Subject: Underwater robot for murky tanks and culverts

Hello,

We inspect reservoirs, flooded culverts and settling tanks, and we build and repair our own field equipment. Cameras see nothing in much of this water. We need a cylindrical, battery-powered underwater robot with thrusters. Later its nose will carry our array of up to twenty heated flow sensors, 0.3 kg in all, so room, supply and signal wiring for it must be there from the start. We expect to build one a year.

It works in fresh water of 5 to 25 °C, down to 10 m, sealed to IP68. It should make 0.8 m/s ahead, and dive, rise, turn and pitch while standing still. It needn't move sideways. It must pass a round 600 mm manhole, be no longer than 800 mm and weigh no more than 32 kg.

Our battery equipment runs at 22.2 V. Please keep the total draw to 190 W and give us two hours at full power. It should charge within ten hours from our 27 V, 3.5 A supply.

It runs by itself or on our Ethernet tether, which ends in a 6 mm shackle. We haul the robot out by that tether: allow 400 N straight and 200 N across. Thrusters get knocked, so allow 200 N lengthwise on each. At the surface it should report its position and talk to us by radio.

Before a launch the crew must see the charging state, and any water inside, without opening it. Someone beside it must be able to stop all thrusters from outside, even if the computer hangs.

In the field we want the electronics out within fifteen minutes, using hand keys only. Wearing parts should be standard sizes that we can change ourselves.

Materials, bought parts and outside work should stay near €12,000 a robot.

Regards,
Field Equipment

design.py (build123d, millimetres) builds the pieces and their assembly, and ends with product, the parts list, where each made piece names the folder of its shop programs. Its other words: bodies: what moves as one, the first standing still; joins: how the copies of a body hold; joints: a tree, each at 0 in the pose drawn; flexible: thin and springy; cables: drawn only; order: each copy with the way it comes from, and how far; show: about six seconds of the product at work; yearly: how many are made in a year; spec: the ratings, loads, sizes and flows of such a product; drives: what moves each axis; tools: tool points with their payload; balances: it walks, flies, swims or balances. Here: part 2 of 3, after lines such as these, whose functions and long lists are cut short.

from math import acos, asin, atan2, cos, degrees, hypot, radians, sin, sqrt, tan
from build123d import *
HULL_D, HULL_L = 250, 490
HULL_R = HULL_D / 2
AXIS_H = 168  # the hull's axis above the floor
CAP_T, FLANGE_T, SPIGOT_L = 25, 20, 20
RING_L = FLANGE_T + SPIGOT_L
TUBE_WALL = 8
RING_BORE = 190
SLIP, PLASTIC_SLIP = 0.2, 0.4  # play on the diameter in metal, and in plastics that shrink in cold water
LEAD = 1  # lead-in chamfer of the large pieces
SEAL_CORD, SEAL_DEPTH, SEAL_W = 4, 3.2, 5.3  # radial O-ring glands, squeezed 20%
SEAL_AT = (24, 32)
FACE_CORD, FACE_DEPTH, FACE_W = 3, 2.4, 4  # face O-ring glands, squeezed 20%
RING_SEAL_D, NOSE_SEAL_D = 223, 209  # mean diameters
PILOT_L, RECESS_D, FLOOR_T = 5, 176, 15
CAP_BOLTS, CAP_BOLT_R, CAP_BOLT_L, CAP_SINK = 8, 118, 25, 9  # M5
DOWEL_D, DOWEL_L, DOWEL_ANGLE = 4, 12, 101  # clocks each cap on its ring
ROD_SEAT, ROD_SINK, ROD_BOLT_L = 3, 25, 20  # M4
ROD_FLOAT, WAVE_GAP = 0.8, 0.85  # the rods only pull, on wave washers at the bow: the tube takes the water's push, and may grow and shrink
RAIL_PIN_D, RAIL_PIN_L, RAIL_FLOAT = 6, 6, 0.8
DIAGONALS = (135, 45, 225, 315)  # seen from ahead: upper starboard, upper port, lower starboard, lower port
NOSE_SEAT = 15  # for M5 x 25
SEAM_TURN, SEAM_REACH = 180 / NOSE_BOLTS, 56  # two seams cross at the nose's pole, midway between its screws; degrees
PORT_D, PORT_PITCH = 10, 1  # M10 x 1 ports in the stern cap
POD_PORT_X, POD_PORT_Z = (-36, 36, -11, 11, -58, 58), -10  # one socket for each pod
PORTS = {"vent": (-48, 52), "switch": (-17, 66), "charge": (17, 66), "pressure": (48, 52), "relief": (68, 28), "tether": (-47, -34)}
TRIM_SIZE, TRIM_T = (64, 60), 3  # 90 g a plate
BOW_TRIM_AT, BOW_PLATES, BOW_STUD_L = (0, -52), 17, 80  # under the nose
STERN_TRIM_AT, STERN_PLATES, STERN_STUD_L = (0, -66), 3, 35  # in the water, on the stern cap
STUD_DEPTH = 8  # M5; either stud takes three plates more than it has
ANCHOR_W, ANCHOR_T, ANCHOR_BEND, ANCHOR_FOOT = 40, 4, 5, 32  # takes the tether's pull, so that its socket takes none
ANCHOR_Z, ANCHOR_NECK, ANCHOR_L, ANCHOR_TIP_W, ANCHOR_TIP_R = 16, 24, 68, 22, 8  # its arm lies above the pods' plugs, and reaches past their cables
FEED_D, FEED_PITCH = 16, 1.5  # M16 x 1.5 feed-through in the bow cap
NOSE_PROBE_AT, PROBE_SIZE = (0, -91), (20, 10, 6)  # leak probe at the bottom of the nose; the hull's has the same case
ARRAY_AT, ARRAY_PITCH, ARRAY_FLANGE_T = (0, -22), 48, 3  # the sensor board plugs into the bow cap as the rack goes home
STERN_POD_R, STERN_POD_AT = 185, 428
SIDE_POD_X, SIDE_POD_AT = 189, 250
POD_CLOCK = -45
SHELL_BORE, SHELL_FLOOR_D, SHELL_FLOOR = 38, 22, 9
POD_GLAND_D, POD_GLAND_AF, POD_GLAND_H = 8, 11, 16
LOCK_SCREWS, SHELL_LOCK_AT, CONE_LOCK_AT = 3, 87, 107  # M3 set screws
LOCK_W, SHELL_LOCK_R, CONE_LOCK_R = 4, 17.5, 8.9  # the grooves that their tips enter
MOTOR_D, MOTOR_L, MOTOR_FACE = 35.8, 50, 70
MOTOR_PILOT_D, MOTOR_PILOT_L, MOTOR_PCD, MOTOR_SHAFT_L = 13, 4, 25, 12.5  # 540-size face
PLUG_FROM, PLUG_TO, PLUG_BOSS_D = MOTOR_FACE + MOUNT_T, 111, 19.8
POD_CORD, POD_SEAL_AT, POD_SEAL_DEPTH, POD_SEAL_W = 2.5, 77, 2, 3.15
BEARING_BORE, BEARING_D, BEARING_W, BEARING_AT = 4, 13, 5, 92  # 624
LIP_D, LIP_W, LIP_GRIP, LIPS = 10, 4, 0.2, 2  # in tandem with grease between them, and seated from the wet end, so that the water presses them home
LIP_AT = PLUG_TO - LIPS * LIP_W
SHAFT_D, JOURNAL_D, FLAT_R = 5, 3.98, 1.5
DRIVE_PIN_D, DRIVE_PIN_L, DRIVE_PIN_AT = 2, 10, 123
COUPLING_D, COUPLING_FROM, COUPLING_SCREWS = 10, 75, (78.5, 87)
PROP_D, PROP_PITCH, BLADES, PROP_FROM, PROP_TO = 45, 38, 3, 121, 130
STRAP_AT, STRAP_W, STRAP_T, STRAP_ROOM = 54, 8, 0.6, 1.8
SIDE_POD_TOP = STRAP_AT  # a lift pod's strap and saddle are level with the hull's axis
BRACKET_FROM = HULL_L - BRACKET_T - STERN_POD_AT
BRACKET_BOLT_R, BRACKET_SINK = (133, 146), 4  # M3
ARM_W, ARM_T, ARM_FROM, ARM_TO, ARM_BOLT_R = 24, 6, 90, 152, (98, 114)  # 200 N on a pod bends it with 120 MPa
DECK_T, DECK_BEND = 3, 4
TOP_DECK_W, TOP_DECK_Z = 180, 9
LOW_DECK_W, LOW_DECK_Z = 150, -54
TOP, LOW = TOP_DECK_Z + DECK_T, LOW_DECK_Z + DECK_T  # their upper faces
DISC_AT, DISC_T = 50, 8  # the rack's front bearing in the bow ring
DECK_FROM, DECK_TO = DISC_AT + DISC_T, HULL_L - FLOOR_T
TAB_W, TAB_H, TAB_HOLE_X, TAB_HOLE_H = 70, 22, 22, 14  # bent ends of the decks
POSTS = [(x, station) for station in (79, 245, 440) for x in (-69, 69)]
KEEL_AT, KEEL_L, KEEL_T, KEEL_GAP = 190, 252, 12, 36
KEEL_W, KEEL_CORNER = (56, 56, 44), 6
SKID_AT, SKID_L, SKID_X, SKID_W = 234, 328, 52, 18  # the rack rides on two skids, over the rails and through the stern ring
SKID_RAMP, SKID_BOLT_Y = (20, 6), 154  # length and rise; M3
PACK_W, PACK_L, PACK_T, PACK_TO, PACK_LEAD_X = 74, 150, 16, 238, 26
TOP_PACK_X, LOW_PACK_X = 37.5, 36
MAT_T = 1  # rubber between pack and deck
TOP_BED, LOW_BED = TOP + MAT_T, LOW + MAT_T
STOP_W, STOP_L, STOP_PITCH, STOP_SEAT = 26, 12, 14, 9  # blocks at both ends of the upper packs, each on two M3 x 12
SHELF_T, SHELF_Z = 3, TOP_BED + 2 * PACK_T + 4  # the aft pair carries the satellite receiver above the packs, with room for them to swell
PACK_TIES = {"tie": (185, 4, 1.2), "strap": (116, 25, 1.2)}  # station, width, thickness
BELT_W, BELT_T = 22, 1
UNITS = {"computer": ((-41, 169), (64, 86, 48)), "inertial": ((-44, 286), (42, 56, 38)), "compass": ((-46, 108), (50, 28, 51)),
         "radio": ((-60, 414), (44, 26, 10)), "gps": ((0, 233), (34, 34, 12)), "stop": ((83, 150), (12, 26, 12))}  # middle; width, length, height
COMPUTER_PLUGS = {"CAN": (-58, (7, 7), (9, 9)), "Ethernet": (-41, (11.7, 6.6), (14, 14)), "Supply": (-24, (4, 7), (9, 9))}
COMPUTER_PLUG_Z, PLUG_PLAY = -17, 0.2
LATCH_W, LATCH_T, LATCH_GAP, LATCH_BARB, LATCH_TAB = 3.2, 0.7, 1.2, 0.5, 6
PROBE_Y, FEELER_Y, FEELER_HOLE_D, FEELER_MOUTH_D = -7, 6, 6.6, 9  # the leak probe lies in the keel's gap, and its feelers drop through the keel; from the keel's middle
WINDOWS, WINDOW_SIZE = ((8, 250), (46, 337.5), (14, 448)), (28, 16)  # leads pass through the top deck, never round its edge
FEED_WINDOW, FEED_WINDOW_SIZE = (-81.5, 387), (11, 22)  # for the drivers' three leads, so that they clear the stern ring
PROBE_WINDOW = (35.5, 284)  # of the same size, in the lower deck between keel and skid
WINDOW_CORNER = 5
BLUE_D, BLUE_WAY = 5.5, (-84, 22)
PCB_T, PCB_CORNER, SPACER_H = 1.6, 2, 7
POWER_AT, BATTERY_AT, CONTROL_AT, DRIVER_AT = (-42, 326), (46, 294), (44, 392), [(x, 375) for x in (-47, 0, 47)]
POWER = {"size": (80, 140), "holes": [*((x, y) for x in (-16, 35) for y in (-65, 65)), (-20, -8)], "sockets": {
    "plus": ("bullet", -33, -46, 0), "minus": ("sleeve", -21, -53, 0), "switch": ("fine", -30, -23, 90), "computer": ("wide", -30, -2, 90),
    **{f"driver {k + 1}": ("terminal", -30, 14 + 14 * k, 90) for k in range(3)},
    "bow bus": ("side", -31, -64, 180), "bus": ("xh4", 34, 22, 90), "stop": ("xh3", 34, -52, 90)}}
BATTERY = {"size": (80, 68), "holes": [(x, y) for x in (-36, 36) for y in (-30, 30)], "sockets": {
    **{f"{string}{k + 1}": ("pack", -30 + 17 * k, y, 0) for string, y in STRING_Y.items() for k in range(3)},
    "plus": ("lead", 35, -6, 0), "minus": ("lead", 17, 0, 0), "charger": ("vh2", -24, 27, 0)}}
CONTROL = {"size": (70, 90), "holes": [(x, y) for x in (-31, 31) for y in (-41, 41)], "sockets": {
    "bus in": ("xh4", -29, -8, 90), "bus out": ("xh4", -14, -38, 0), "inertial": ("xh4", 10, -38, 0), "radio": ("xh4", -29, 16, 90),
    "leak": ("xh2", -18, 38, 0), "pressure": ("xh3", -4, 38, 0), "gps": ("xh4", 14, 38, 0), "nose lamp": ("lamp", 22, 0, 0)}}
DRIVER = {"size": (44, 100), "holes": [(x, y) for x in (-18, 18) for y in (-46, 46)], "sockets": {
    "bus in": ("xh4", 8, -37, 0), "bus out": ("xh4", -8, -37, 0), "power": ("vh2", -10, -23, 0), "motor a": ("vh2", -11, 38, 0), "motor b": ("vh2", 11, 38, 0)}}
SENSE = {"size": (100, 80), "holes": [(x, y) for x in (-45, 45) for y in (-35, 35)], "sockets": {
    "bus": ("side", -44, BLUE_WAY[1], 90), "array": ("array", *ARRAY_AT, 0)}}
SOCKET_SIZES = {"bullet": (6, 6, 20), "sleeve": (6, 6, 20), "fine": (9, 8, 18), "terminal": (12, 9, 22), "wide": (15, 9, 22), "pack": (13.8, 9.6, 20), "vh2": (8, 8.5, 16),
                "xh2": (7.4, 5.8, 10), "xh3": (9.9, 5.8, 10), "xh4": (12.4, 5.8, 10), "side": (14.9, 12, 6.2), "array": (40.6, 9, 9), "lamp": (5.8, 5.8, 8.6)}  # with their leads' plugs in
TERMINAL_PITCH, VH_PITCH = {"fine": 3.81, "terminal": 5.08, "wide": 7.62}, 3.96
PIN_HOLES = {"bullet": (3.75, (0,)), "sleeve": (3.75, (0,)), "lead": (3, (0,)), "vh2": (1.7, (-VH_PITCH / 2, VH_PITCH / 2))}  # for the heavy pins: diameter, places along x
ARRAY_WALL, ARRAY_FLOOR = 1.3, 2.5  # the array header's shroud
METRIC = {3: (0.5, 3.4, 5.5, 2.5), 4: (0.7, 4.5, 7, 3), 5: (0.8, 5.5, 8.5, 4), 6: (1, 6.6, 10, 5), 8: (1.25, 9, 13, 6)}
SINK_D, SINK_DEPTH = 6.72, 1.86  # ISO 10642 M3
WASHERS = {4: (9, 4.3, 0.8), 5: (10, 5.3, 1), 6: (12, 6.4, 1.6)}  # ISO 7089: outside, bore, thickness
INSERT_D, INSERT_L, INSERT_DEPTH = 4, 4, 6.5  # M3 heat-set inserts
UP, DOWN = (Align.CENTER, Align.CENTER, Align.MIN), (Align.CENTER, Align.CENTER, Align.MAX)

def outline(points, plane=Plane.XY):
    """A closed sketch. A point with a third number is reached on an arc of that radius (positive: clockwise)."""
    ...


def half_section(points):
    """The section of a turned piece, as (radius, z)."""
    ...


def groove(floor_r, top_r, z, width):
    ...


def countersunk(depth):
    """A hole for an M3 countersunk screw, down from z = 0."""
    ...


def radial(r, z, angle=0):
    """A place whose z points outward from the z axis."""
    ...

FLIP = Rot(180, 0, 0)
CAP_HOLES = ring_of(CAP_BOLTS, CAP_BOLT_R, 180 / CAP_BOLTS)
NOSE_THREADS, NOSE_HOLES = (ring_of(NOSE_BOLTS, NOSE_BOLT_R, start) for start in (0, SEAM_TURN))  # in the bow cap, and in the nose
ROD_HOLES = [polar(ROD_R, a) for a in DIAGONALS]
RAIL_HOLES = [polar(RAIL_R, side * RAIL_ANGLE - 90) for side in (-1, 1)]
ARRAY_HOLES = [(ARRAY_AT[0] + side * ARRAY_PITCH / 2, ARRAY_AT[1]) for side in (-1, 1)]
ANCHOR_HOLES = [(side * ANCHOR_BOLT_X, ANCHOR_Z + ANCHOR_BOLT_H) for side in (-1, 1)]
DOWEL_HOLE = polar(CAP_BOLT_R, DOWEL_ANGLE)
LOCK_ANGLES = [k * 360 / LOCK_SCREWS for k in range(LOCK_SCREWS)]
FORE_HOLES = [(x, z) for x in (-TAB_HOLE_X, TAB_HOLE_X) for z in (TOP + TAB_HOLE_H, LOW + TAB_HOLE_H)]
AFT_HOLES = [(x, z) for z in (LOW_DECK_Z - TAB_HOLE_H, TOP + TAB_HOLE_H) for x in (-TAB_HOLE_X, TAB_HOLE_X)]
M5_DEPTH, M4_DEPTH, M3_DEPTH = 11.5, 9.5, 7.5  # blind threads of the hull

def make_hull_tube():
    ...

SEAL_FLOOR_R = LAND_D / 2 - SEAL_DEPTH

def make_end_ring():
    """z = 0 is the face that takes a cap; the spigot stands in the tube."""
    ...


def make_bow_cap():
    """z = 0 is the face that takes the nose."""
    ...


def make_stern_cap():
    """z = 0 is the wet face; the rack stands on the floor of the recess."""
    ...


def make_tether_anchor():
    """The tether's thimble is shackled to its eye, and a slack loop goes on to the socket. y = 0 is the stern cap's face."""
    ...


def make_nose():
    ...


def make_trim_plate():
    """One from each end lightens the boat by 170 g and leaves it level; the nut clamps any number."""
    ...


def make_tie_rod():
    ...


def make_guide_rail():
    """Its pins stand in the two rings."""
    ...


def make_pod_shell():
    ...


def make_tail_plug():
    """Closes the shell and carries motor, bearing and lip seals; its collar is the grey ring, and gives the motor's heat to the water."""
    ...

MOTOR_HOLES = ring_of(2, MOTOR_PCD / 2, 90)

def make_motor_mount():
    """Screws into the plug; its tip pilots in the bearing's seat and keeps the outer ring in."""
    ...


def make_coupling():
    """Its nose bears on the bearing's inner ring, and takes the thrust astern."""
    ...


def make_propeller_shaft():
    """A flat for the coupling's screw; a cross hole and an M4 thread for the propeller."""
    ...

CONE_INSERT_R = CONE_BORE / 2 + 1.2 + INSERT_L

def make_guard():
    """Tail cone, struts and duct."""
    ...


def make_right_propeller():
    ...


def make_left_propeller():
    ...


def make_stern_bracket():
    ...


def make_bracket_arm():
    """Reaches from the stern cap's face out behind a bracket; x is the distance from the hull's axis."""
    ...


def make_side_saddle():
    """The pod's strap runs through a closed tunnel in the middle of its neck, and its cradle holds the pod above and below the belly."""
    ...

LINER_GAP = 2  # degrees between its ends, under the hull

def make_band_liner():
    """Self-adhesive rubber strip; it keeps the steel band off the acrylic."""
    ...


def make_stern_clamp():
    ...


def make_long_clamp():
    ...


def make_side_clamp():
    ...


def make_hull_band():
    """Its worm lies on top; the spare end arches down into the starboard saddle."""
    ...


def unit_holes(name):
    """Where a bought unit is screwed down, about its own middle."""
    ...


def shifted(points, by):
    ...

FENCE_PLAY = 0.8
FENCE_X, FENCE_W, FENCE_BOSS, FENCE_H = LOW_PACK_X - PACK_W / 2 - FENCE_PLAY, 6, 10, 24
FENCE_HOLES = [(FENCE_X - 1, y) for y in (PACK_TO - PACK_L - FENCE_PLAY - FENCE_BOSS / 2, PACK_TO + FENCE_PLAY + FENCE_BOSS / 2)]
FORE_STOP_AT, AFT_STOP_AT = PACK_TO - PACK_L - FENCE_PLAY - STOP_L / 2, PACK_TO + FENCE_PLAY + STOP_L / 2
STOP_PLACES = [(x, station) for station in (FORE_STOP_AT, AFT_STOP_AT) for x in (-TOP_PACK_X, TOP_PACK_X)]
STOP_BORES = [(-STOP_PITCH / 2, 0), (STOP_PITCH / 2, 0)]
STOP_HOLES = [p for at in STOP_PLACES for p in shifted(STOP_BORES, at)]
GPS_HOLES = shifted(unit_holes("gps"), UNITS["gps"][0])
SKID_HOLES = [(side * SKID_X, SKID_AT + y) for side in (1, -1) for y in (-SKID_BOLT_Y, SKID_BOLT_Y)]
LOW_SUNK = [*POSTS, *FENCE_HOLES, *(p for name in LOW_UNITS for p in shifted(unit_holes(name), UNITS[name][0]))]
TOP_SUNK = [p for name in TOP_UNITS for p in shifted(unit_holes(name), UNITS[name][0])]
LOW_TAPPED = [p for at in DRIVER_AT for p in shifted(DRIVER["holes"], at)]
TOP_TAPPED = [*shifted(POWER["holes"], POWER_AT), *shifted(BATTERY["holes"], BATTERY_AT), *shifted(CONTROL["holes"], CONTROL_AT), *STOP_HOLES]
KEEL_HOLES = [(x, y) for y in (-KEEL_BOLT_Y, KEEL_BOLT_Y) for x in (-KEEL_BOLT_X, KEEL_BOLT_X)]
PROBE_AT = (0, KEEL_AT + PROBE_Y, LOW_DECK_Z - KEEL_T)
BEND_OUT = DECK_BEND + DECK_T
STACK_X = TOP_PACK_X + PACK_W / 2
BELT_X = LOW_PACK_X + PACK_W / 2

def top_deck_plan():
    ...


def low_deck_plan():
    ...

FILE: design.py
def deck_tab():
    """A bent end: it starts at y = 0, on a sheet whose middle is z = 0, and turns up."""
    top = DECK_T / 2
    with BuildPart() as tab:
        extrude(outline([(0, -top), (BEND_OUT, top + DECK_BEND, -BEND_OUT), (BEND_OUT, top + TAB_H), (DECK_BEND, top + TAB_H), (DECK_BEND, top + DECK_BEND),
                         (0, top, DECK_BEND)], Plane.YZ), TAB_W / 2, both=True)
        with Locations(*[Pos(x, BEND_OUT, top + TAB_HOLE_H) * Rot(-90, 0, 0) for x in (-TAB_HOLE_X, TAB_HOLE_X)]):
            Hole(METRIC[4][1] / 2)
    return tab.part


def deck(plan, sunk, threads, aft_turn):
    """y is the station, z = 0 the underside."""
    with BuildPart() as sheet:
        extrude(plan, DECK_T, dir=(0, 0, 1))
        with Locations(*[Pos(*p) * FLIP for p in sunk]):
            add(countersunk(DECK_T), mode=Mode.SUBTRACT)
        with Locations(*threads):
            Hole(3 / 2)
        with Locations(Pos(0, DECK_FROM + BEND_OUT, DECK_T / 2) * Rot(0, 0, 180)):
            add(deck_tab())
        with Locations(Pos(0, DECK_TO - BEND_OUT, DECK_T / 2) * Rot(0, aft_turn, 0)):
            add(deck_tab())
    return sheet.part


def make_top_deck():
    return deck(top_deck_plan(), TOP_SUNK, TOP_TAPPED, 0)


def make_lower_deck():
    return deck(low_deck_plan(), LOW_SUNK, LOW_TAPPED, 180)


DISC_R = RING_BORE / 2 - PLASTIC_SLIP
DISC_WINDOWS = [(0, 62), (0, -64), (66, 0), (-66, -14)]  # let air and a finger through
DISC_WINDOW_D, DISC_CABLE_D, DISC_CABLE_HOLE = 30, 14, (BLUE_WAY[0] + 2, BLUE_WAY[1])


def make_rack_disc():
    """Carries the rack's front end in the bow ring, and the flow sensors' board."""
    with BuildPart() as disc:
        Cylinder(DISC_R, DISC_T, align=UP)
        chamfer(disc.edges().filter_by(GeomType.CIRCLE).sort_by(Axis.Z)[-1], LEAD)
        with Locations(*DISC_WINDOWS):
            Hole(DISC_WINDOW_D / 2)
        with Locations(DISC_CABLE_HOLE):
            Hole(DISC_CABLE_D / 2)
        with Locations(*FORE_HOLES):
            Hole(METRIC[4][1] / 2)
        with Locations(*SENSE["holes"]):
            Hole(3 / 2)
    return disc.part


def keel_plate(width, start, end, hole_d):
    with BuildPart() as plate:
        with BuildSketch():
            with Locations((0, (start + end) / 2)):
                RectangleRounded(width, end - start, KEEL_CORNER)
        extrude(amount=KEEL_T)
        with Locations(*[p for p in KEEL_HOLES if start < p[1] < end]):
            Hole(hole_d / 2)
    return plate.part


def make_upper_keel():
    """One of two; the belt runs between them, over the leak probe."""
    return keel_plate(KEEL_W[0], KEEL_GAP / 2, KEEL_L / 2, METRIC[6][1])


def make_middle_keel():
    """Carries the leak probe."""
    with BuildPart() as plate:
        add(keel_plate(KEEL_W[1], -KEEL_L / 2, KEEL_L / 2, METRIC[6][1]))
        with Locations((0, FEELER_Y, KEEL_T)):
            CounterSinkHole(FEELER_HOLE_D / 2, FEELER_MOUTH_D / 2, counter_sink_angle=90)
        with Locations((0, PROBE_Y, KEEL_T)):
            Hole(3 / 2, M3_DEPTH)
            Hole((3 - METRIC[3][0]) / 2)
    return plate.part


def make_bottom_keel():
    """The feelers leave it on the centre line, and fold into the 5 mm under it as it passes the stern ring."""
    with BuildPart() as plate:
        add(keel_plate(KEEL_W[2], -KEEL_L / 2, KEEL_L / 2, 6))
        with Locations(Pos(0, FEELER_Y) * FLIP):
            CounterSinkHole(FEELER_HOLE_D / 2, FEELER_MOUTH_D / 2, counter_sink_angle=90)
    return plate.part


def make_skid():
    """The port one, about the hull's axis; turned end for end it is the starboard one. Its sole has the disc's radius, and a notch lets the belt pass."""
    inner = SKID_X - SKID_W / 2
    end, sole, (ramp, rise) = SKID_L / 2, DISC_R, SKID_RAMP
    with BuildPart() as skid:
        revolve(outline([(0, -end), (sole - rise, -end), (sole, ramp - end), (sole, end - ramp), (sole - rise, end), (0, end)]), Axis.Y)
        with Locations((inner, 0, LOW_DECK_Z)):
            Box(SKID_W, SKID_L, sole, align=(Align.MIN, Align.CENTER, Align.MAX), mode=Mode.INTERSECT)
        with Locations(*[(SKID_X, side * (SKID_AT - KEEL_AT), LOW_DECK_Z) for side in (-1, 1)]):
            Box(SKID_W, BELT_W + 2, 2 * BELT_T, align=DOWN, mode=Mode.SUBTRACT)
        with Locations(*[(SKID_X, y, LOW_DECK_Z) for y in (-SKID_BOLT_Y, SKID_BOLT_Y)]):
            Cylinder(INSERT_D / 2, INSERT_DEPTH, align=DOWN, mode=Mode.SUBTRACT)
    return skid.part


PAD_T, PAD_L = 20, 100  # it stands above the computer, so that the belt bears on it


def make_pack_pad():
    """Lies between the belt and the lower packs."""
    with BuildPart() as pad:
        with BuildSketch():
            RectangleRounded(PACK_W, PAD_L, 5)
        extrude(amount=PAD_T)
    return pad.part


def make_pack_mat():
    """Self-adhesive rubber; it keeps a pack's pouch off the deck."""
    with BuildPart() as mat:
        with BuildSketch():
            Rectangle(PACK_W, PACK_L + FENCE_PLAY)
        extrude(amount=MAT_T)
    return mat.part


def make_pack_fence():
    """Keeps the lower packs from sliding inboard, ahead and astern; y is the station."""
    with BuildPart() as fence:
        with BuildSketch():
            with Locations((FENCE_X - FENCE_W / 2, PACK_TO - PACK_L / 2)):
                Rectangle(FENCE_W, PACK_L + FENCE_BOSS)
            with Locations(*[(x + 1.5, y) for x, y in FENCE_HOLES]):
                RectangleRounded(FENCE_BOSS + 3, FENCE_BOSS, 1.5)
        extrude(amount=FENCE_H)
        with Locations(*FENCE_HOLES):
            Cylinder(INSERT_D / 2, INSERT_DEPTH, align=UP, mode=Mode.SUBTRACT)
    return fence.part


def stop_block(height):
    with BuildPart() as block:
        with BuildSketch():
            RectangleRounded(STOP_W, STOP_L, 1.5)
        extrude(amount=height)
        with Locations(*[(*p, height) for p in STOP_BORES]):
            CounterBoreHole(METRIC[3][1] / 2, 6.2 / 2, height - STOP_SEAT)
    return block.part


def make_pack_stop():
    """Keeps two upper packs from sliding ahead, onto the disc's screws."""
    return stop_block(MAT_T + 2 * PACK_T)


def make_pack_bridge():
    """Keeps the upper packs from sliding astern; their leads pass under and beside it. y is the station, z = 0 the deck."""
    (x, station), (width, length, _) = UNITS["gps"]
    under = SHELF_Z - TOP
    with BuildPart() as bridge:
        with Locations(*STOP_PLACES[2:]):
            add(stop_block(under + SHELF_T))
        with BuildSketch(Plane.XY.offset(under)):
            with Locations((0, AFT_STOP_AT)):
                Rectangle(2 * TOP_PACK_X - STOP_W + 4, STOP_L)
            with Locations((x, station)):
                RectangleRounded(width, length, 3)
        extrude(amount=SHELF_T)
        with Locations(*[Pos(*p, under) * FLIP for p in GPS_HOLES]):
            add(countersunk(SHELF_T), mode=Mode.SUBTRACT)
    return bridge.part


def board(spec):
    with BuildPart() as pcb:
        with BuildSketch():
            RectangleRounded(*spec["size"], PCB_CORNER)
            with Locations(*spec["holes"]):
                Circle(3.2 / 2, mode=Mode.SUBTRACT)
            for kind, x, y, _ in spec["sockets"].values():
                if kind in PIN_HOLES:
                    with Locations(*[(x + u, y) for u in PIN_HOLES[kind][1]]):
                        Circle(PIN_HOLES[kind][0] / 2, mode=Mode.SUBTRACT)
        extrude(amount=PCB_T)
    return pcb.part


def make_power_board():
    return board(POWER)


def make_battery_board():
    return board(BATTERY)


def make_control_board():
    return board(CONTROL)


def make_driver_board():
    return board(DRIVER)


def make_sensor_board():
    return board(SENSE)


# ======== Bought parts ========
def hexagon(across, z=0):
    with BuildSketch(Plane.XY.offset(z)) as sketch:
        RegularPolygon(across / 2, 6, major_radius=False)
    return sketch.sketch


def shank(d, length):
    return [(0, -length), (0.38 * d, -length), (d / 2, 0.12 * d - length)]


def cap_screw(d, length):
    """ISO 4762"""
    _, _, head, key = METRIC[d]
    with BuildPart() as screw:
        revolve(half_section([*shank(d, length), (d / 2, 0), (head / 2, 0), (head / 2, 0.9 * d), (head / 2 - 0.08 * d, d), (0, d)]), Axis.Z)
        extrude(hexagon(key, d), -0.55 * d, mode=Mode.SUBTRACT)
    return screw.part


def sunk_screw(length):
    """ISO 10642 M3"""
    with BuildPart() as screw:
        revolve(half_section([*shank(3, length), (3 / 2, -SINK_DEPTH), (SINK_D / 2, 0), (0, 0)]), Axis.Z)
        extrude(hexagon(2), -1.3, mode=Mode.SUBTRACT)
    return screw.part


def set_screw(length):
    """ISO 4026 M3"""
    with BuildPart() as screw:
        revolve(half_section([*shank(3, length), (3 / 2, 0), (0, 0)]), Axis.Z)
        extrude(hexagon(1.5), -1.2, mode=Mode.SUBTRACT)
    return screw.part


def sleeve(outside, bore, length):
    with BuildPart() as tube:
        revolve(groove(bore / 2, outside / 2, 0, length), Axis.Z)
    return tube.part


def o_ring(bore, cord):
    with BuildPart() as ring:
        Torus((bore + cord) / 2, cord / 2)
    return ring.part


def pin(d, length):
    """ISO 2338"""
    with BuildPart() as body:
        Cylinder(d / 2, length, align=UP)
        chamfer(body.edges().filter_by(GeomType.CIRCLE), d / 10)
    return body.part


def stud(length):
    """M5 threaded rod; its tip is z = -length."""
    with BuildPart() as body:
        revolve(half_section([*shank(5, length), (5 / 2, 0), (0, 0)]), Axis.Z)
    return body.part


def lock_nut(d):
    """ISO 10511"""
    across, body, height = {4: (7, 3.2, 5), 5: (8, 4.7, 6.2)}[d]
    with BuildPart() as nut:
        extrude(hexagon(across), body)
        revolve(half_section([(0, body), (0.47 * across, body), (0.4 * across, height), (0, height)]), Axis.Z)
        Hole(d / 2)
    return nut.part


def make_insert():
    with BuildPart() as insert:
        revolve(groove(3 / 2, INSERT_D / 2, -INSERT_L, INSERT_L), Axis.Z)
    return insert.part


def make_deck_post():
    with BuildPart() as post:
        extrude(hexagon(5.5), TOP_DECK_Z - LOW)
        with Locations(FLIP, Pos(0, 0, TOP_DECK_Z - LOW)):
            Cylinder(3 / 2, 9, align=DOWN, mode=Mode.SUBTRACT)
    return post.part


MOTOR_BACK = MOTOR_FACE - MOTOR_L
MOTOR_LEAD_AT = MOTOR_BACK - 4


def make_motor_case():
    """Can, magnets, brush holder and plain bearings."""
    with BuildPart() as case:
        revolve(half_section([(0, MOTOR_LEAD_AT), (6, MOTOR_LEAD_AT), (6, MOTOR_BACK), (MOTOR_D / 2 - 1, MOTOR_BACK), (MOTOR_D / 2, MOTOR_BACK + 1), (MOTOR_D / 2, MOTOR_FACE - 1),
                              (MOTOR_D / 2 - 1, MOTOR_FACE), (MOTOR_PILOT_D / 2 - 0.02, MOTOR_FACE), (MOTOR_PILOT_D / 2 - 0.02, MOTOR_FACE + MOTOR_PILOT_L), (0, MOTOR_FACE + MOTOR_PILOT_L)]), Axis.Z)
        with Locations((0, 0, MOTOR_BACK - 1)):
            Cylinder(4.04 / 2, MOTOR_FACE, align=UP, mode=Mode.SUBTRACT)
        with Locations((0, 0, MOTOR_BACK + 4)):
            Cylinder(12, MOTOR_L - 11, align=UP, mode=Mode.SUBTRACT)
        with Locations(*[(*p, MOTOR_FACE) for p in MOTOR_HOLES]):
            Cylinder(3 / 2, 5.5, align=DOWN, mode=Mode.SUBTRACT)
    return case.part


def make_motor_rotor():
    """Shaft with its flat, commutator and armature."""
    r, end = JOURNAL_D / 2, MOTOR_FACE + MOTOR_SHAFT_L
    with BuildPart() as rotor:
        revolve(half_section([(0, MOTOR_BACK), (r, MOTOR_BACK), (r, MOTOR_BACK + 4.2), (4, MOTOR_BACK + 4.2), (4, MOTOR_BACK + 12), (11.6, MOTOR_BACK + 12), (11.6, MOTOR_FACE - 9),
                              (4, MOTOR_FACE - 9), (4, MOTOR_FACE - 7.2), (r, MOTOR_FACE - 7.2), (r, end), (0, end)]), Axis.Z)
        with Locations((FLAT_R, 0, end)):
            Box(4, 4, 7, align=(Align.MIN, Align.CENTER, Align.MAX), mode=Mode.SUBTRACT)
    return rotor.part


def make_bearing_outer():
    with BuildPart() as ring:
        revolve(half_section([(3.5, 0.3), (5.3, 0.3), (5.3, 0), (BEARING_D / 2, 0), (BEARING_D / 2, BEARING_W), (5.3, BEARING_W), (5.3, BEARING_W - 0.3), (3.5, BEARING_W - 0.3)]), Axis.Z)
        chamfer(ring.edges().filter_by(GeomType.CIRCLE).group_by(SortBy.RADIUS)[-1], 0.2)
    return ring.part


def make_bearing_inner():
    with BuildPart() as ring:
        revolve(groove(BEARING_BORE / 2, 3.45, 0, BEARING_W), Axis.Z)
        chamfer(ring.edges().filter_by(GeomType.CIRCLE).group_by(SortBy.RADIUS)[0], 0.2)
    return ring.part


def make_lip_seal():
    """The lip faces the water."""
    r, outside = SHAFT_D / 2, (LIP_D + LIP_GRIP) / 2
    with BuildPart() as seal:
        revolve(half_section([(r + 0.3, 0), (outside, 0), (outside, LIP_W), (outside - 0.9, LIP_W), (outside - 0.9, 1), (r + 1, 1), (r + 1, 3.4), (r + 0.3, 3.4), (r - 0.15, 2.7), (r + 0.3, 1.5)]), Axis.Z)
    return seal.part


CABLE_D = 4


def gland(thread, length, across, height):
    """Its thread points to -z."""
    with BuildPart() as body:
        Cylinder(thread / 2, length, align=DOWN)
        extrude(hexagon(across), 3.5)
        revolve(half_section([(0, 0), (0.4 * across, 0), (0.4 * across, height - 5), (0.48 * across, height - 5), (0.33 * across, height, -7), (0, height)]), Axis.Z)
        extrude(hexagon(across, 5.5), height - 10.5)
        Hole(CABLE_D / 2)
    return body.part


def port_fitting(thread, across, outside, inside):
    """A fitting that seals under its hexagon: outside is its knob or cap (diameter, height), inside how far it reaches into the hull."""
    with BuildPart() as fitting:
        extrude(hexagon(across), 5)
        Cylinder(outside[0] / 2, outside[1], align=UP)
        chamfer(fitting.edges().sort_by(Axis.Z)[-1], 1)
        Cylinder(thread / 2, 12, align=DOWN)
        Cylinder(thread / 2 - 1, inside, align=DOWN)
    return fitting.part


PORT_REACH = 24
POD_SOCKET_H, POD_PLUG_FROM, POD_PLUG_TO = 14, 5, 30


def make_pod_plug():
    """Moulded onto a pod's cable; its sleeve screws over the socket in the stern cap."""
    with BuildPart() as plug:
        revolve(half_section([(PORT_D / 2, POD_PLUG_FROM), (7, POD_PLUG_FROM), (7, POD_SOCKET_H + 4), (5, POD_SOCKET_H + 6), (3, POD_PLUG_TO), (0, POD_PLUG_TO),
                              (0, POD_SOCKET_H), (PORT_D / 2, POD_SOCKET_H)]), Axis.Z)
    return plug.part


def make_pack():
    """Two cells; the lead leaves at +y."""
    with BuildPart() as pack:
        Box(PACK_W, PACK_L, PACK_T, align=(Align.CENTER, Align.MAX, Align.MIN))
        fillet(pack.edges().filter_by(Axis.Y), 1.5)
    return pack.part


def belt(points, width, thick):
    """A closed strap round these corners, as (x, z)."""
    with BuildSketch(Plane.XZ) as loop:
        Polygon(*points, align=None)
        offset(amount=thick)
        Polygon(*points, align=None, mode=Mode.SUBTRACT)
    with BuildPart() as strap:
        extrude(loop.sketch, width / 2, both=True)
    return strap.part


def pack_tie(name):
    top = TOP_BED + 2 * PACK_T
    return belt([(-STACK_X, TOP_DECK_Z), (STACK_X, TOP_DECK_Z), (STACK_X, top), (-STACK_X, top)], *PACK_TIES[name][1:])


LOW_BLUE = (-79, -25)


def make_lower_belt():
    """Round computer, lower packs and deck; it holds the compass lead too."""
    top, (x, z) = LOW + UNITS["computer"][1][2], LOW_BLUE
    pad = [(LOW_PACK_X + side * PACK_W / 2, LOW_BED + 2 * PACK_T + PAD_T) for side in (1, -1)]
    return belt([(-BELT_X, LOW_DECK_Z), (BELT_X, LOW_DECK_Z), *pad, (-BELT_X, top), (x - BLUE_D / 2 - 0.3, z + 2), (x - BLUE_D / 2 - 0.3, z - 2), (-BELT_X, LOW)], BELT_W, BELT_T)


def window_grommet(width, length):
    """An edging strip round a deck's window; z = 0 is the deck's underside."""
    wall, lip = 0.8, 1.4
    with BuildPart() as strip:
        for grow, start, height in ((0, 0, DECK_T), (lip, -wall, wall), (lip, DECK_T, wall)):
            with BuildSketch(Plane.XY.offset(start)):
                RectangleRounded(width + 2 * grow, length + 2 * grow, WINDOW_CORNER + grow)
                RectangleRounded(width - 2 * wall, length - 2 * wall, WINDOW_CORNER - wall, mode=Mode.SUBTRACT)
            extrude(amount=height)
    return strip.part


def unit(name):
    width, length, height = UNITS[name][1]
    with BuildPart() as case:
        if name == "compass":
            with Locations(Pos(0, 0, height - width / 2) * Rot(90, 0, 0)):
                Cylinder(width / 2, length)
            Box(0.6 * width, length, height / 3, align=UP)
        else:
            Box(width, length, height, align=UP)
            fillet(case.edges().filter_by(Axis.Z), 3)
        if name == "radio":
            with Locations((4 - width / 2, 0, height)):
                Cylinder(1.5, 17, align=UP)
        if name == "computer":
            for key, (x, *_) in COMPUTER_PLUGS.items():
                with Locations((x - UNITS[name][0][0], length / 2, COMPUTER_PLUG_Z - LOW)):
                    add(plug_socket(key), mode=Mode.SUBTRACT)
        with Locations(*unit_holes(name)):
            Cylinder(3 / 2, 7, align=UP, mode=Mode.SUBTRACT)
    return case.part


def leak_probe():
    """The nose's has a tinned comb that faces down, the hull's two limp feelers."""
    with BuildPart() as probe:
        Box(*PROBE_SIZE, align=UP)
        Hole(METRIC[3][1] / 2)
    return probe.part


def latch(name, bottom, grow):
    """Side view of a plug's latch with its barb, from bottom up; y = 0 is the computer's face."""
    _, (_, height), (inside, _) = COMPUTER_PLUGS[name]
    top, catch = height / 2 + LATCH_GAP + LATCH_T + grow, grow - 2
    return outline([(-inside - grow, bottom), (LATCH_TAB, bottom), (LATCH_TAB, top), (catch, top), (catch, top + LATCH_BARB), (catch - 0.5 - 2 * grow, top + LATCH_BARB),
                    (catch - 2 - 2 * grow, top), (-inside - grow, top)], Plane.YZ)


def latched_plug(name):
    """The latch is rooted at the nose, and pressed down by its tab."""
    _, (width, height), (inside, outside) = COMPUTER_PLUGS[name]
    with BuildPart() as plug:
        with Locations((0, -inside)):
            Box(width, inside + outside, height, align=(Align.CENTER, Align.MIN, Align.CENTER))
        extrude(latch(name, 0, 0), LATCH_W / 2, both=True)
        with Locations((0, 1.5 - inside, height / 2)):
            Box(LATCH_W, inside + outside, LATCH_GAP, align=(Align.CENTER, Align.MIN, Align.MIN), mode=Mode.SUBTRACT)
    return plug.part


def plug_socket(name):
    _, (width, height), (inside, _) = COMPUTER_PLUGS[name]
    with BuildPart() as room:
        Box(width + PLUG_PLAY, 2 * inside, height + PLUG_PLAY)
        extrude(latch(name, 0, PLUG_PLAY / 4), (LATCH_W + PLUG_PLAY) / 2, both=True)
    return room.part


def make_array_socket():
    """Its tapered nose finds the sensor board's header; z = 0 is the bow cap's floor."""
    # The nose floats on its flange
    width, depth, _ = SOCKET_SIZES["array"]
    reach = DISC_AT - SPACER_H - PCB_T - ARRAY_FLOOR - 1 - FLOOR_T
    with BuildPart() as body:
        Box(width - 2 * ARRAY_WALL - PLASTIC_SLIP, depth - 2 * ARRAY_WALL - PLASTIC_SLIP, reach, align=UP)
        chamfer(body.edges().group_by(Axis.Z)[-1], 1.5)
        Box(ARRAY_PITCH + 8, depth, ARRAY_FLANGE_T, align=UP)
        with GridLocations(ARRAY_PITCH, 0, 2, 1):
            Hole(METRIC[3][1] / 2)
    return body.part


def socket(kind):
    """A lamp, or a socket with its lead's plug in; its row of pins lies along x."""
    width, depth, height = SOCKET_SIZES[kind]
    with BuildPart() as pair:
        if kind == "bullet":
            revolve(half_section([(0, 0), (2.6, 0), (2.6, 4), (2, 4), (2, 6), (width / 2, 6), (width / 2, height - 3), (2.2, height), (0, height)]), Axis.Z)
        elif kind == "sleeve":
            revolve(half_section([(0, 0), (width / 2, 0), (width / 2, 11), (2, 11), (2, 13), (2.6, 13), (2.6, height - 3), (2.2, height), (0, height)]), Axis.Z)
        elif kind in TERMINAL_PITCH:
            Box(width, depth - 2, height - 3, align=UP)
            with GridLocations(TERMINAL_PITCH[kind], 0, 2, 1):
                Box(TERMINAL_PITCH[kind] - 1, depth, height, align=UP)
        elif kind == "array":
            Box(width, depth, height, align=UP)
            with Locations((0, 0, ARRAY_FLOOR)):
                Box(width - 2 * ARRAY_WALL, depth - 2 * ARRAY_WALL, height, align=UP, mode=Mode.SUBTRACT)
        elif kind == "lamp":
            revolve(half_section([(0, 0), (width / 2, 0), (width / 2, 1), (2.5, 1), (2.5, height - 2.5), (0, height, -2.5)]), Axis.Z)
        elif kind == "side":
            with Locations((0, -1.5)):
                Box(width, depth - 3, height, align=UP)
            with Locations((0, 0, 1)):
                Box(width - 2, depth, height - 2, align=UP)
        else:
            Box(width, depth, 0.7 * height, align=UP)
            Box(width - 1.6, depth - 1.6, height, align=UP)
            with Locations((0, depth / 2 - 0.8)):
                Box(2, 1.6, 0.9 * height, align=UP)
    return pair.part


# ======== Places ========
HULL = Pos(0, 0, AXIS_H)


def facing_aft(station):
    return HULL * Plane((0, station, 0), x_dir=(-1, 0, 0), z_dir=(0, 1, 0)).location


def facing_ahead(station):
    return HULL * Plane((0, station, 0), x_dir=(1, 0, 0), z_dir=(0, -1, 0)).location


BOW_CAP, BOW_RING = facing_aft(0), facing_aft(CAP_T)
STERN_CAP, STERN_RING = facing_ahead(HULL_L), facing_ahead(HULL_L - CAP_T)
BOW_FACE, NOSE = facing_ahead(-PILOT_L), facing_ahead(0) * Rot(0, 0, SEAM_TURN)
TRIMS = ((BOW_FACE * Pos(*BOW_TRIM_AT), BOW_PLATES), (facing_aft(HULL_L) * Pos(*STERN_TRIM_AT), STERN_PLATES))
POD_PORTS = [STERN_CAP * Pos(x, POD_PORT_Z) * FLIP * Rot(0, 0, 30) for x in POD_PORT_X]
STERN_CRADLES = [facing_ahead(STERN_POD_AT) * Rot(0, 0, a) * Pos(STERN_POD_R, 0) * FLIP for a in DIAGONALS]
SIDE_CRADLES = [HULL * Pos(0, SIDE_POD_AT, SIDE_POD_TOP) * Rot(0, 0, a) * Pos(SIDE_POD_X, 0) * FLIP for a in (180, 0)]
PODS = [cradle * Rot(0, 0, POD_CLOCK) for cradle in STERN_CRADLES + SIDE_CRADLES]
STRAP_TURNED = Pos(0, 0, 2 * STRAP_AT) * FLIP
POWER_BOARD, BATTERY_BOARD, CONTROL_BOARD = (HULL * Pos(*at, TOP + SPACER_H) for at in (POWER_AT, BATTERY_AT, CONTROL_AT))
DRIVER_BOARDS = [HULL * Pos(*at, LOW + SPACER_H) for at in DRIVER_AT]
SENSOR_BOARD = facing_ahead(DISC_AT - SPACER_H)
BOARDS = {"Driver board-1": (DRIVER, DRIVER_BOARDS[0]), "Driver board-2": (DRIVER, DRIVER_BOARDS[1]), "Driver board-3": (DRIVER, DRIVER_BOARDS[2]),
          "Power board-1": (POWER, POWER_BOARD), "Battery board-1": (BATTERY, BATTERY_BOARD), "Control board-1": (CONTROL, CONTROL_BOARD), "Sensor board-1": (SENSE, SENSOR_BOARD)}
BOARD_HOLES = [(name, place * Pos(*p)) for name, (spec, place) in BOARDS.items() for p in spec["holes"]]
SOCKETS = {kind: [(name, place * Pos(x, y, PCB_T) * Rot(0, 0, angle)) for name, (spec, place) in BOARDS.items() for k, x, y, angle in spec["sockets"].values() if k == kind]
           for kind in SOCKET_SIZES}
RINGS, CAPS = (BOW_RING, STERN_RING), (BOW_CAP, STERN_CAP)
ARMS = [STERN_CAP * Rot(0, 0, a) * Pos(0, 0, -ARM_T) for a in DIAGONALS]
RIGHT_HANDED = (0, 3, 4)  # pods; the others turn the other way, so that the torques cancel
LOCK_SCREW_L, COUPLING_SCREW_L = 6, 3
COMPUTER_FACE = UNITS["computer"][0][1] + UNITS["computer"][1][1] / 2


def on_deck(x, station, z):
    return HULL * Pos(x, station, z)


def in_computer(name):
    return on_deck(COMPUTER_PLUGS[name][0], COMPUTER_FACE, COMPUTER_PLUG_Z)


if __name__ == "__main__":
    ring, rod, dowel = make_end_ring(), make_tie_rod(), pin(DOWEL_D, DOWEL_L)
    # The radial O-rings are drawn as they sit, stretched by 3%
    tube_seal, cap_seal, pod_seal = o_ring(2 * SEAL_FLOOR_R, SEAL_CORD), o_ring(RING_SEAL_D - FACE_CORD, FACE_CORD), o_ring(SHELL_BORE - 2 * POD_SEAL_DEPTH, POD_CORD)
    m3x8, m3x12, m3x16, m3x20 = (cap_screw(3, length) for length in (8, 12, 16, 20))
    m4x10, m4x14, m4x16, m4x20 = (cap_screw(4, length) for length in (10, 14, 16, ROD_BOLT_L))

    m5x25, m6x40, trim_plate = cap_screw(5, CAP_BOLT_L), cap_screw(6, 40), make_trim_plate()
    thrust_washer, keel_washer, wave_washer = sleeve(*WASHERS[4]), sleeve(*WASHERS[6]), sleeve(*WASHERS[4][:2], 0.5)
    sunk, lock_screw, coupling_screw = sunk_screw(8), set_screw(LOCK_SCREW_L), set_screw(COUPLING_SCREW_L)
    shell, plug, mount, coupling, shaft, guard = make_pod_shell(), make_tail_plug(), make_motor_mount(), make_coupling(), make_propeller_shaft(), make_guard()
    right, left, nut = make_right_propeller(), make_left_propeller(), lock_nut(4)
    case, rotor, outer, inner, lip = make_motor_case(), make_motor_rotor(), make_bearing_outer(), make_bearing_inner(), make_lip_seal()
    pod_gland, drive_pin = gland(POD_GLAND_D, SHELL_FLOOR, POD_GLAND_AF, POD_GLAND_H), pin(DRIVE_PIN_D, DRIVE_PIN_L)
    pod_socket, pod_plug = port_fitting(PORT_D, 13, (PORT_D, POD_SOCKET_H), PORT_REACH), make_pod_plug()
    rail, skid, pack_stop, grommet = make_guide_rail(), make_skid(), make_pack_stop(), window_grommet(*WINDOW_SIZE)
    trim_washer, trim_nut, mat = sleeve(*WASHERS[5]), lock_nut(5), make_pack_mat()
    bracket, arm, saddle, stern_clamp, side_clamp = make_stern_bracket(), make_bracket_arm(), make_side_saddle(), make_stern_clamp(), make_side_clamp()
    post, spacer, pack, upper_keel, driver = make_deck_post(), sleeve(6, 3.2, SPACER_H), make_pack(), make_upper_keel(), make_driver_board()
    insert, probe, small_grommet, m5x12 = make_insert(), leak_probe(), window_grommet(*FEED_WINDOW_SIZE), cap_screw(5, 12)
    sockets = {kind: socket(kind) for kind in SOCKET_SIZES}
    assembly = Compound(children=[
        facing_aft(CAP_T + FLANGE_T) * make_hull_tube(),  # Hull tube-1
        NOSE * make_nose(),  # Nose-1
        BOW_CAP * make_bow_cap(),  # Bow cap-1
        STERN_CAP * make_stern_cap(),  # Stern cap-1
        *[place * ring for place in RINGS],  # End ring
        *[STERN_RING * Pos(*p, RING_L - ROD_SEAT) * rod for p in ROD_HOLES],  # Tie rod
        *[STERN_RING * Pos(*p, RING_L + RAIL_FLOAT / 2) * rail for p in RAIL_HOLES],  # Guide rail
        *[place * Pos(*p, ROD_SINK - gap) * FLIP * m4x20 for place, gap in zip(RINGS, (WAVE_GAP, 0)) for p in ROD_HOLES],  # Rod screw
        *[BOW_RING * Pos(*p, ROD_SINK - WAVE_GAP / 2 - 0.25) * wave_washer for p in ROD_HOLES],  # Wave washer
        *[place * Pos(0, 0, z + SEAL_W / 2) * tube_seal for place in RINGS for z in SEAL_AT],  # Tube seal
        *[place * Pos(0, 0, FACE_DEPTH / 2) * cap_seal for place in RINGS],  # Cap seal
        BOW_CAP * Pos(0, 0, FACE_DEPTH / 2) * o_ring(NOSE_SEAL_D - FACE_CORD, FACE_CORD),  # Nose seal-1
        *[place * Pos(*DOWEL_HOLE, -PILOT_L) * dowel for place in RINGS],  # Dowel
        *[place * Pos(*p, CAP_SINK) * FLIP * m5x25 for place in CAPS for p in CAP_HOLES],  # Cap screw
        *[NOSE * Pos(*p, NOSE_SEAT) * m5x25 for p in NOSE_HOLES],  # Nose screw
        BOW_FACE * port_fitting(FEED_D, 22, (18, 16), PORT_REACH),  # Feed-through-1
        BOW_FACE * Pos(*NOSE_PROBE_AT) * probe,  # Nose probe-1
        BOW_FACE * Pos(*NOSE_PROBE_AT, PROBE_SIZE[2]) * m3x12,  # Nose probe screw-1
        BOW_CAP * Pos(*ARRAY_AT, FLOOR_T) * make_array_socket(),  # Array socket-1
        *[BOW_CAP * Pos(*p, FLOOR_T + ARRAY_FLANGE_T) * m3x8 for p in ARRAY_HOLES],  # Array screw
        TRIMS[0][0] * Pos(0, 0, BOW_STUD_L - STUD_DEPTH) * stud(BOW_STUD_L),  # Bow stud-1
        TRIMS[1][0] * Pos(0, 0, STERN_STUD_L - STUD_DEPTH) * stud(STERN_STUD_L),  # Stern stud-1
        *[place * Pos(0, 0, k * TRIM_T) * trim_plate for place, plates in TRIMS for k in range(plates)],  # Trim plate
        *[place * Pos(0, 0, plates * TRIM_T) * trim_washer for place, plates in TRIMS],  # Trim washer
        *[place * Pos(0, 0, plates * TRIM_T + WASHERS[5][2]) * trim_nut for place, plates in TRIMS],  # Trim nut
        *[place * pod_socket for place in POD_PORTS],  # Pod socket
        *[place * pod_plug for place in POD_PORTS],  # Pod plug
        STERN_CAP * Pos(*PORTS["relief"]) * FLIP * port_fitting(PORT_D, 16, (15, 20), FLOOR_T),  # Relief valve-1
        STERN_CAP * Pos(*PORTS["tether"]) * FLIP * port_fitting(PORT_D, 16, (14, 20), PORT_REACH),  # Tether socket-1
        HULL * Pos(0, HULL_L, ANCHOR_Z) * make_tether_anchor(),  # Tether anchor-1
        *[STERN_CAP * Pos(*p, -ANCHOR_T) * FLIP * m5x12 for p in ANCHOR_HOLES],  # Anchor screw
        STERN_CAP * Pos(*PORTS["vent"]) * FLIP * port_fitting(PORT_D, 16, (14, 14), FLOOR_T),  # Vent plug-1
        STERN_CAP * Pos(*PORTS["switch"]) * FLIP * port_fitting(PORT_D, 16, (15, 22), PORT_REACH),  # Main switch-1
        STERN_CAP * Pos(*PORTS["charge"]) * FLIP * port_fitting(PORT_D, 16, (14, 20), PORT_REACH),  # Charging socket-1
        STERN_CAP * Pos(*PORTS["pressure"]) * FLIP * port_fitting(PORT_D, 16, (10, 8), PORT_REACH),  # Pressure sensor-1
        *[pod * shell for pod in PODS],  # Pod shell
        *[pod * plug for pod in PODS],  # Tail plug
        *[pod * Pos(0, 0, POD_SEAL_AT + POD_SEAL_W / 2) * pod_seal for pod in PODS],  # Pod seal
        *[pod * mount for pod in PODS],  # Motor mount
        *[pod * case for pod in PODS],  # Motor
        *[pod * rotor for pod in PODS],  # Motor rotor
        *[pod * Pos(*p, PLUG_FROM) * sunk for pod in PODS for p in MOTOR_HOLES],  # Motor screw
        *[pod * coupling for pod in PODS],  # Coupling
        *[pod * radial(FLAT_R + COUPLING_SCREW_L, z) * coupling_screw for pod in PODS for z in COUPLING_SCREWS],  # Coupling screw
        *[pod * shaft for pod in PODS],  # Propeller shaft
        *[pod * Pos(0, 0, BEARING_AT) * outer for pod in PODS],  # Bearing outer ring
        *[pod * Pos(0, 0, BEARING_AT) * inner for pod in PODS],  # Bearing inner ring
        *[pod * Pos(0, 0, LIP_AT + k * LIP_W) * lip for pod in PODS for k in range(LIPS)],  # Lip seal
        *[pod * guard for pod in PODS],  # Guard
        *[pod * radial(CONE_INSERT_R, CONE_LOCK_AT, a) * insert for pod in PODS for a in LOCK_ANGLES],  # Guard insert
        *[pod * right for k, pod in enumerate(PODS) if k in RIGHT_HANDED],  # Right propeller
        *[pod * left for k, pod in enumerate(PODS) if k not in RIGHT_HANDED],  # Left propeller
        *[pod * radial(-DRIVE_PIN_L / 2, DRIVE_PIN_AT) * drive_pin for pod in PODS],  # Drive pin
        *[pod * Pos(0, 0, PROP_TO) * thrust_washer for pod in PODS],  # Thrust washer
        *[pod * Pos(0, 0, PROP_TO + WASHERS[4][2]) * nut for pod in PODS],  # Propeller nut
        *[pod * radial(SHELL_LOCK_R + LOCK_SCREW_L, SHELL_LOCK_AT, a) * lock_screw for pod in PODS for a in LOCK_ANGLES],  # Shell screw
        *[pod * radial(CONE_LOCK_R + LOCK_SCREW_L, CONE_LOCK_AT, a) * lock_screw for pod in PODS for a in LOCK_ANGLES],  # Guard screw
        *[pod * FLIP * pod_gland for pod in PODS],  # Pod gland
        *[place * arm for place in ARMS],  # Bracket arm
        *[place * Pos(r, 0) * FLIP * m4x14 for place in ARMS for r in ARM_BOLT_R],  # Arm screw
        *[place * bracket for place in STERN_CRADLES],  # Stern bracket
        *[place * Pos(r - STERN_POD_R, 0, BRACKET_FROM + BRACKET_SINK) * FLIP * m3x20 for place in STERN_CRADLES for r in BRACKET_BOLT_R],  # Bracket screw
        *[place * saddle for place in SIDE_CRADLES],  # Side saddle
        STERN_CRADLES[0] * make_long_clamp(),  # Long clamp-1
        *[place * stern_clamp for place in (STERN_CRADLES[1], STERN_CRADLES[2], STERN_CRADLES[3] * STRAP_TURNED)],  # Stern clamp
        *[place * side_clamp for place in (SIDE_CRADLES[0], SIDE_CRADLES[1] * STRAP_TURNED)],  # Side clamp
        facing_ahead(SIDE_POD_AT) * Rot(0, 0, LINER_GAP / 2 - 90) * make_band_liner(),  # Band liner-1
        facing_ahead(SIDE_POD_AT) * make_hull_band(),  # Hull band-1
        on_deck(0, 0, LOW_DECK_Z) * make_lower_deck(),  # Lower deck-1
        on_deck(0, 0, TOP_DECK_Z) * make_top_deck(),  # Top deck-1
        *[on_deck(*p, z) * small_grommet for p, z in ((FEED_WINDOW, TOP_DECK_Z), (PROBE_WINDOW, LOW_DECK_Z))],  # Small grommet
        *[on_deck(*p, TOP_DECK_Z) * grommet for p in WINDOWS],  # Large grommet
        *[on_deck(0, SKID_AT, 0) * Rot(0, 0, a) * skid for a in (0, 180)],  # Skid
        *[on_deck(*p, LOW_DECK_Z) * insert for p in SKID_HOLES],  # Skid insert
        *[on_deck(*p, LOW) * m3x8 for p in SKID_HOLES],  # Skid screw
        facing_ahead(DECK_FROM) * make_rack_disc(),  # Rack disc-1
        *[STERN_CAP * Pos(*p, FLOOR_T + DECK_T) * m4x10 for p in AFT_HOLES],  # Deck screw
        *[facing_ahead(DISC_AT) * Pos(*p) * m4x16 for p in FORE_HOLES],  # Disc screw
        *[facing_ahead(DECK_FROM + DECK_T) * Pos(*p) * FLIP * nut for p in FORE_HOLES],  # Disc nut
        *[on_deck(*p, LOW) * post for p in POSTS],  # Deck post
        *[on_deck(*p, TOP) * m3x8 for p in POSTS],  # Post screw
        *[on_deck(*p, z) * FLIP * sunk for z, holes in ((LOW_DECK_Z, LOW_SUNK), (TOP_DECK_Z, TOP_SUNK), (SHELF_Z, GPS_HOLES)) for p in holes],  # Sunk screw
        *[on_deck(0, KEEL_AT, LOW_DECK_Z - KEEL_T) * Rot(0, 0, a) * upper_keel for a in (0, 180)],  # Upper keel
        on_deck(0, KEEL_AT, LOW_DECK_Z - 2 * KEEL_T) * make_middle_keel(),  # Middle keel-1
        on_deck(0, KEEL_AT, LOW_DECK_Z - 3 * KEEL_T) * make_bottom_keel(),  # Bottom keel-1
        *[on_deck(*p, LOW) * keel_washer for p in shifted(KEEL_HOLES, (0, KEEL_AT))],  # Keel washer
        *[on_deck(*p, LOW + WASHERS[6][2]) * m6x40 for p in shifted(KEEL_HOLES, (0, KEEL_AT))],  # Keel screw
        *[on_deck(x, PACK_TO - PACK_L / 2, z) * mat for x, z in ((LOW_PACK_X, LOW), (-TOP_PACK_X, TOP), (TOP_PACK_X, TOP))],  # Pack mat
        *[on_deck(x, PACK_TO, z) * pack for x, z in ((LOW_PACK_X, LOW_BED), (LOW_PACK_X, LOW_BED + PACK_T), (-TOP_PACK_X, TOP_BED), (TOP_PACK_X, TOP_BED))],  # Battery pack
        *[on_deck(x, PACK_TO, TOP_BED + PACK_T) * pack for x in (-TOP_PACK_X, TOP_PACK_X)],  # Red battery pack
        on_deck(0, 0, LOW) * make_pack_fence(),  # Pack fence-1
        *[on_deck(*p, LOW) * FLIP * insert for p in FENCE_HOLES],  # Fence insert
        *[on_deck(*p, TOP) * pack_stop for p in STOP_PLACES[:2]],  # Pack stop
        on_deck(0, 0, TOP) * make_pack_bridge(),  # Pack bridge-1
        *[on_deck(*p, TOP + STOP_SEAT) * m3x12 for p in STOP_HOLES],  # Stop screw
        on_deck(LOW_PACK_X, PACK_TO - PAD_L / 2, LOW_BED + 2 * PACK_T) * make_pack_pad(),  # Pack pad-1
        on_deck(0, PACK_TIES["tie"][0], 0) * pack_tie("tie"),  # Pack tie-1
        on_deck(0, PACK_TIES["strap"][0], 0) * pack_tie("strap"),  # Pack strap-1
        on_deck(0, KEEL_AT, 0) * make_lower_belt(),  # Lower belt-1
        on_deck(*UNITS["computer"][0], LOW) * unit("computer"),  # Command computer-1
        in_computer("CAN") * latched_plug("CAN"),  # CAN plug-1
        in_computer("Ethernet") * latched_plug("Ethernet"),  # Ethernet plug-1
        in_computer("Supply") * latched_plug("Supply"),  # Supply plug-1
        on_deck(*UNITS["inertial"][0], LOW) * unit("inertial"),  # Inertial unit-1
        on_deck(*UNITS["compass"][0], LOW) * unit("compass"),  # Compass-1
        on_deck(*UNITS["radio"][0], TOP) * unit("radio"),  # Radio-1
        on_deck(*UNITS["gps"][0], SHELF_Z + SHELF_T) * unit("gps"),  # Satellite receiver-1
        on_deck(*UNITS["stop"][0], TOP) * unit("stop"),  # Stop sensor-1
        on_deck(*PROBE_AT) * probe,  # Leak probe-1
        on_deck(*PROBE_AT) * Pos(0, 0, PROBE_SIZE[2]) * m3x12,  # Probe screw-1
        *[place * driver for place in DRIVER_BOARDS],  # Driver board
        POWER_BOARD * make_power_board(),  # Power board-1
        BATTERY_BOARD * make_battery_board(),  # Battery board-1
        CONTROL_BOARD * make_control_board(),  # Control board-1
        SENSOR_BOARD * make_sensor_board(),  # Sensor board-1
        *[place * Pos(0, 0, -SPACER_H) * spacer for _, place in BOARD_HOLES],  # Board spacer
        *[place * Pos(0, 0, PCB_T) * m3x12 for _, place in BOARD_HOLES[:-4]],  # Board screw
        *[place * Pos(0, 0, PCB_T) * m3x16 for _, place in BOARD_HOLES[-4:]],  # Sensor board screw
        *[place * sockets["bullet"] for _, place in SOCKETS["bullet"]],  # Bullet plug
        *[place * sockets["sleeve"] for _, place in SOCKETS["sleeve"]],  # Bullet socket
        *[place * sockets["terminal"] for _, place in SOCKETS["terminal"]],  # Terminal block
        *[place * sockets["fine"] for _, place in SOCKETS["fine"]],  # Switch block
        *[place * sockets["wide"] for _, place in SOCKETS["wide"]],  # Computer block
        *[place * sockets["pack"] for _, place in SOCKETS["pack"]],  # Pack plug
        *[place * sockets["vh2"] for _, place in SOCKETS["vh2"]],  # Power plug
        *[place * sockets["xh2"] for _, place in SOCKETS["xh2"]],  # Two-way plug
        *[place * sockets["xh3"] for _, place in SOCKETS["xh3"]],  # Three-way plug
        *[place * sockets["xh4"] for _, place in SOCKETS["xh4"]],  # Four-way plug
        *[place * sockets["side"] for _, place in SOCKETS["side"]],  # Angled plug
        *[place * sockets["array"] for _, place in SOCKETS["array"]],  # Array header
        *[place * sockets["lamp"] for _, place in SOCKETS["lamp"]],  # Nose lamp
    ])


# ======== Wiring ========
def cable(d, finish, corners, bend=0):
    """A cable along straight runs between corners (x, station, height), rounded as widely as bend, or a corner's fourth number, and the runs allow."""
    radii = [max(bend, 3.5 * d, *corner[3:]) for corner in corners]
    corners = [Vector(x, y, z + AXIS_H) for x, y, z, *_ in corners]
    runs = [b - a for a, b in zip(corners, corners[1:])]
    ways = [run.normalized() for run in runs]
    needs = [0, *(tan(radians(u.get_angle(v)) / 2) for u, v in zip(ways, ways[1:])), 0]
    room = [run.length / max(a + b, 1e-6) for run, a, b in zip(runs, needs, needs[1:])]
    through = [(corners[0], ways[0])]
    for k in range(1, len(corners) - 1):
        r, u, v = min(radii[k], room[k - 1], room[k]), ways[k - 1], ways[k]
        middle = corners[k] + (v - u).normalized() * r * (hypot(1, needs[k]) - 1)
        through += [(corners[k] - u * r * needs[k], u), (middle, (u + v).normalized()), (corners[k] + v * r * needs[k], v)]
    through.append((corners[-1], ways[-1]))
    apart = [p for p, after in zip(through, through[1:]) if (after[0] - p[0]).length > 0.5] + through[-1:]
    return {"d": d, "finish": finish, "through": [["hull", [round(n, 2) for n in at], [round(n, 3) for n in way]] for at, way in apart]}


def plug_top(name, key):
    """Where a lead enters a plug on a board, or the board itself."""
    spec, place = BOARDS[name]
    kind, x, y, angle = spec["sockets"][key]
    _, depth, height = SOCKET_SIZES.get(kind, (0, 0, 0))
    entry = Pos(0, depth / 2, height / 2) if kind == "side" else Pos(0, 0, height)
    at = (place * Pos(x, y, PCB_T) * Rot(0, 0, angle) * entry).position
    return at.X, at.Y, at.Z - AXIS_H


def rising(at, z):
    """Out of a plug, straight up to a height."""
    return [at, (*at[:2], z)]


def falling(z, at):
    return [(*at[:2], z), at]


def pack_lead(x, bottom, station, corners, key, arch):
    """Aft out of a pack as far as a station, by these corners, and from the height of its arch down into a socket of the battery board."""
    out = [(x + PACK_LEAD_X, y, bottom + PACK_T / 2) for y in (PACK_TO, station)]
    return cable(PACK_LEAD_D, RED, [*out, *corners, *falling(arch, plug_top("Battery board-1", key))])


def from_port(name):
    x, z = PORTS[name]
    return [(x, HULL_L - PORT_REACH, z), (x, HULL_L - PORT_REACH - 16, z)]


def unit_side(name, dx, dy, z):
    """A point on a unit's side: dx and dy run from -1 to 1 over its width and length."""
    (x, y), (width, length, _) = UNITS[name]
    return x + dx * width / 2, y + dy * length / 2, z


def to_computer(name, z):
    """Down from a height ahead of the inertial unit, and straight into a plug."""
    x, _, (_, outside) = COMPUTER_PLUGS[name]
    back = COMPUTER_FACE + outside
    return [(x, back + 22, z), (x, back + 7, COMPUTER_PLUG_Z), (x, back, COMPUTER_PLUG_Z)]


def feeler(x, tip):
    """Aft out of the leak probe, down through the keel, and along the bilge."""
    hole, bilge = KEEL_AT + FEELER_Y, TUBE_WALL + 0.6 - HULL_R
    return cable(1, GREY, [(x, PROBE_AT[1] + PROBE_SIZE[1] / 2, PROBE_LEAD_Z), (x, hole, PROBE_LEAD_Z), (x, hole, bilge + 18, 10), (x, hole + 18, bilge, 20), (x, tip, bilge)])
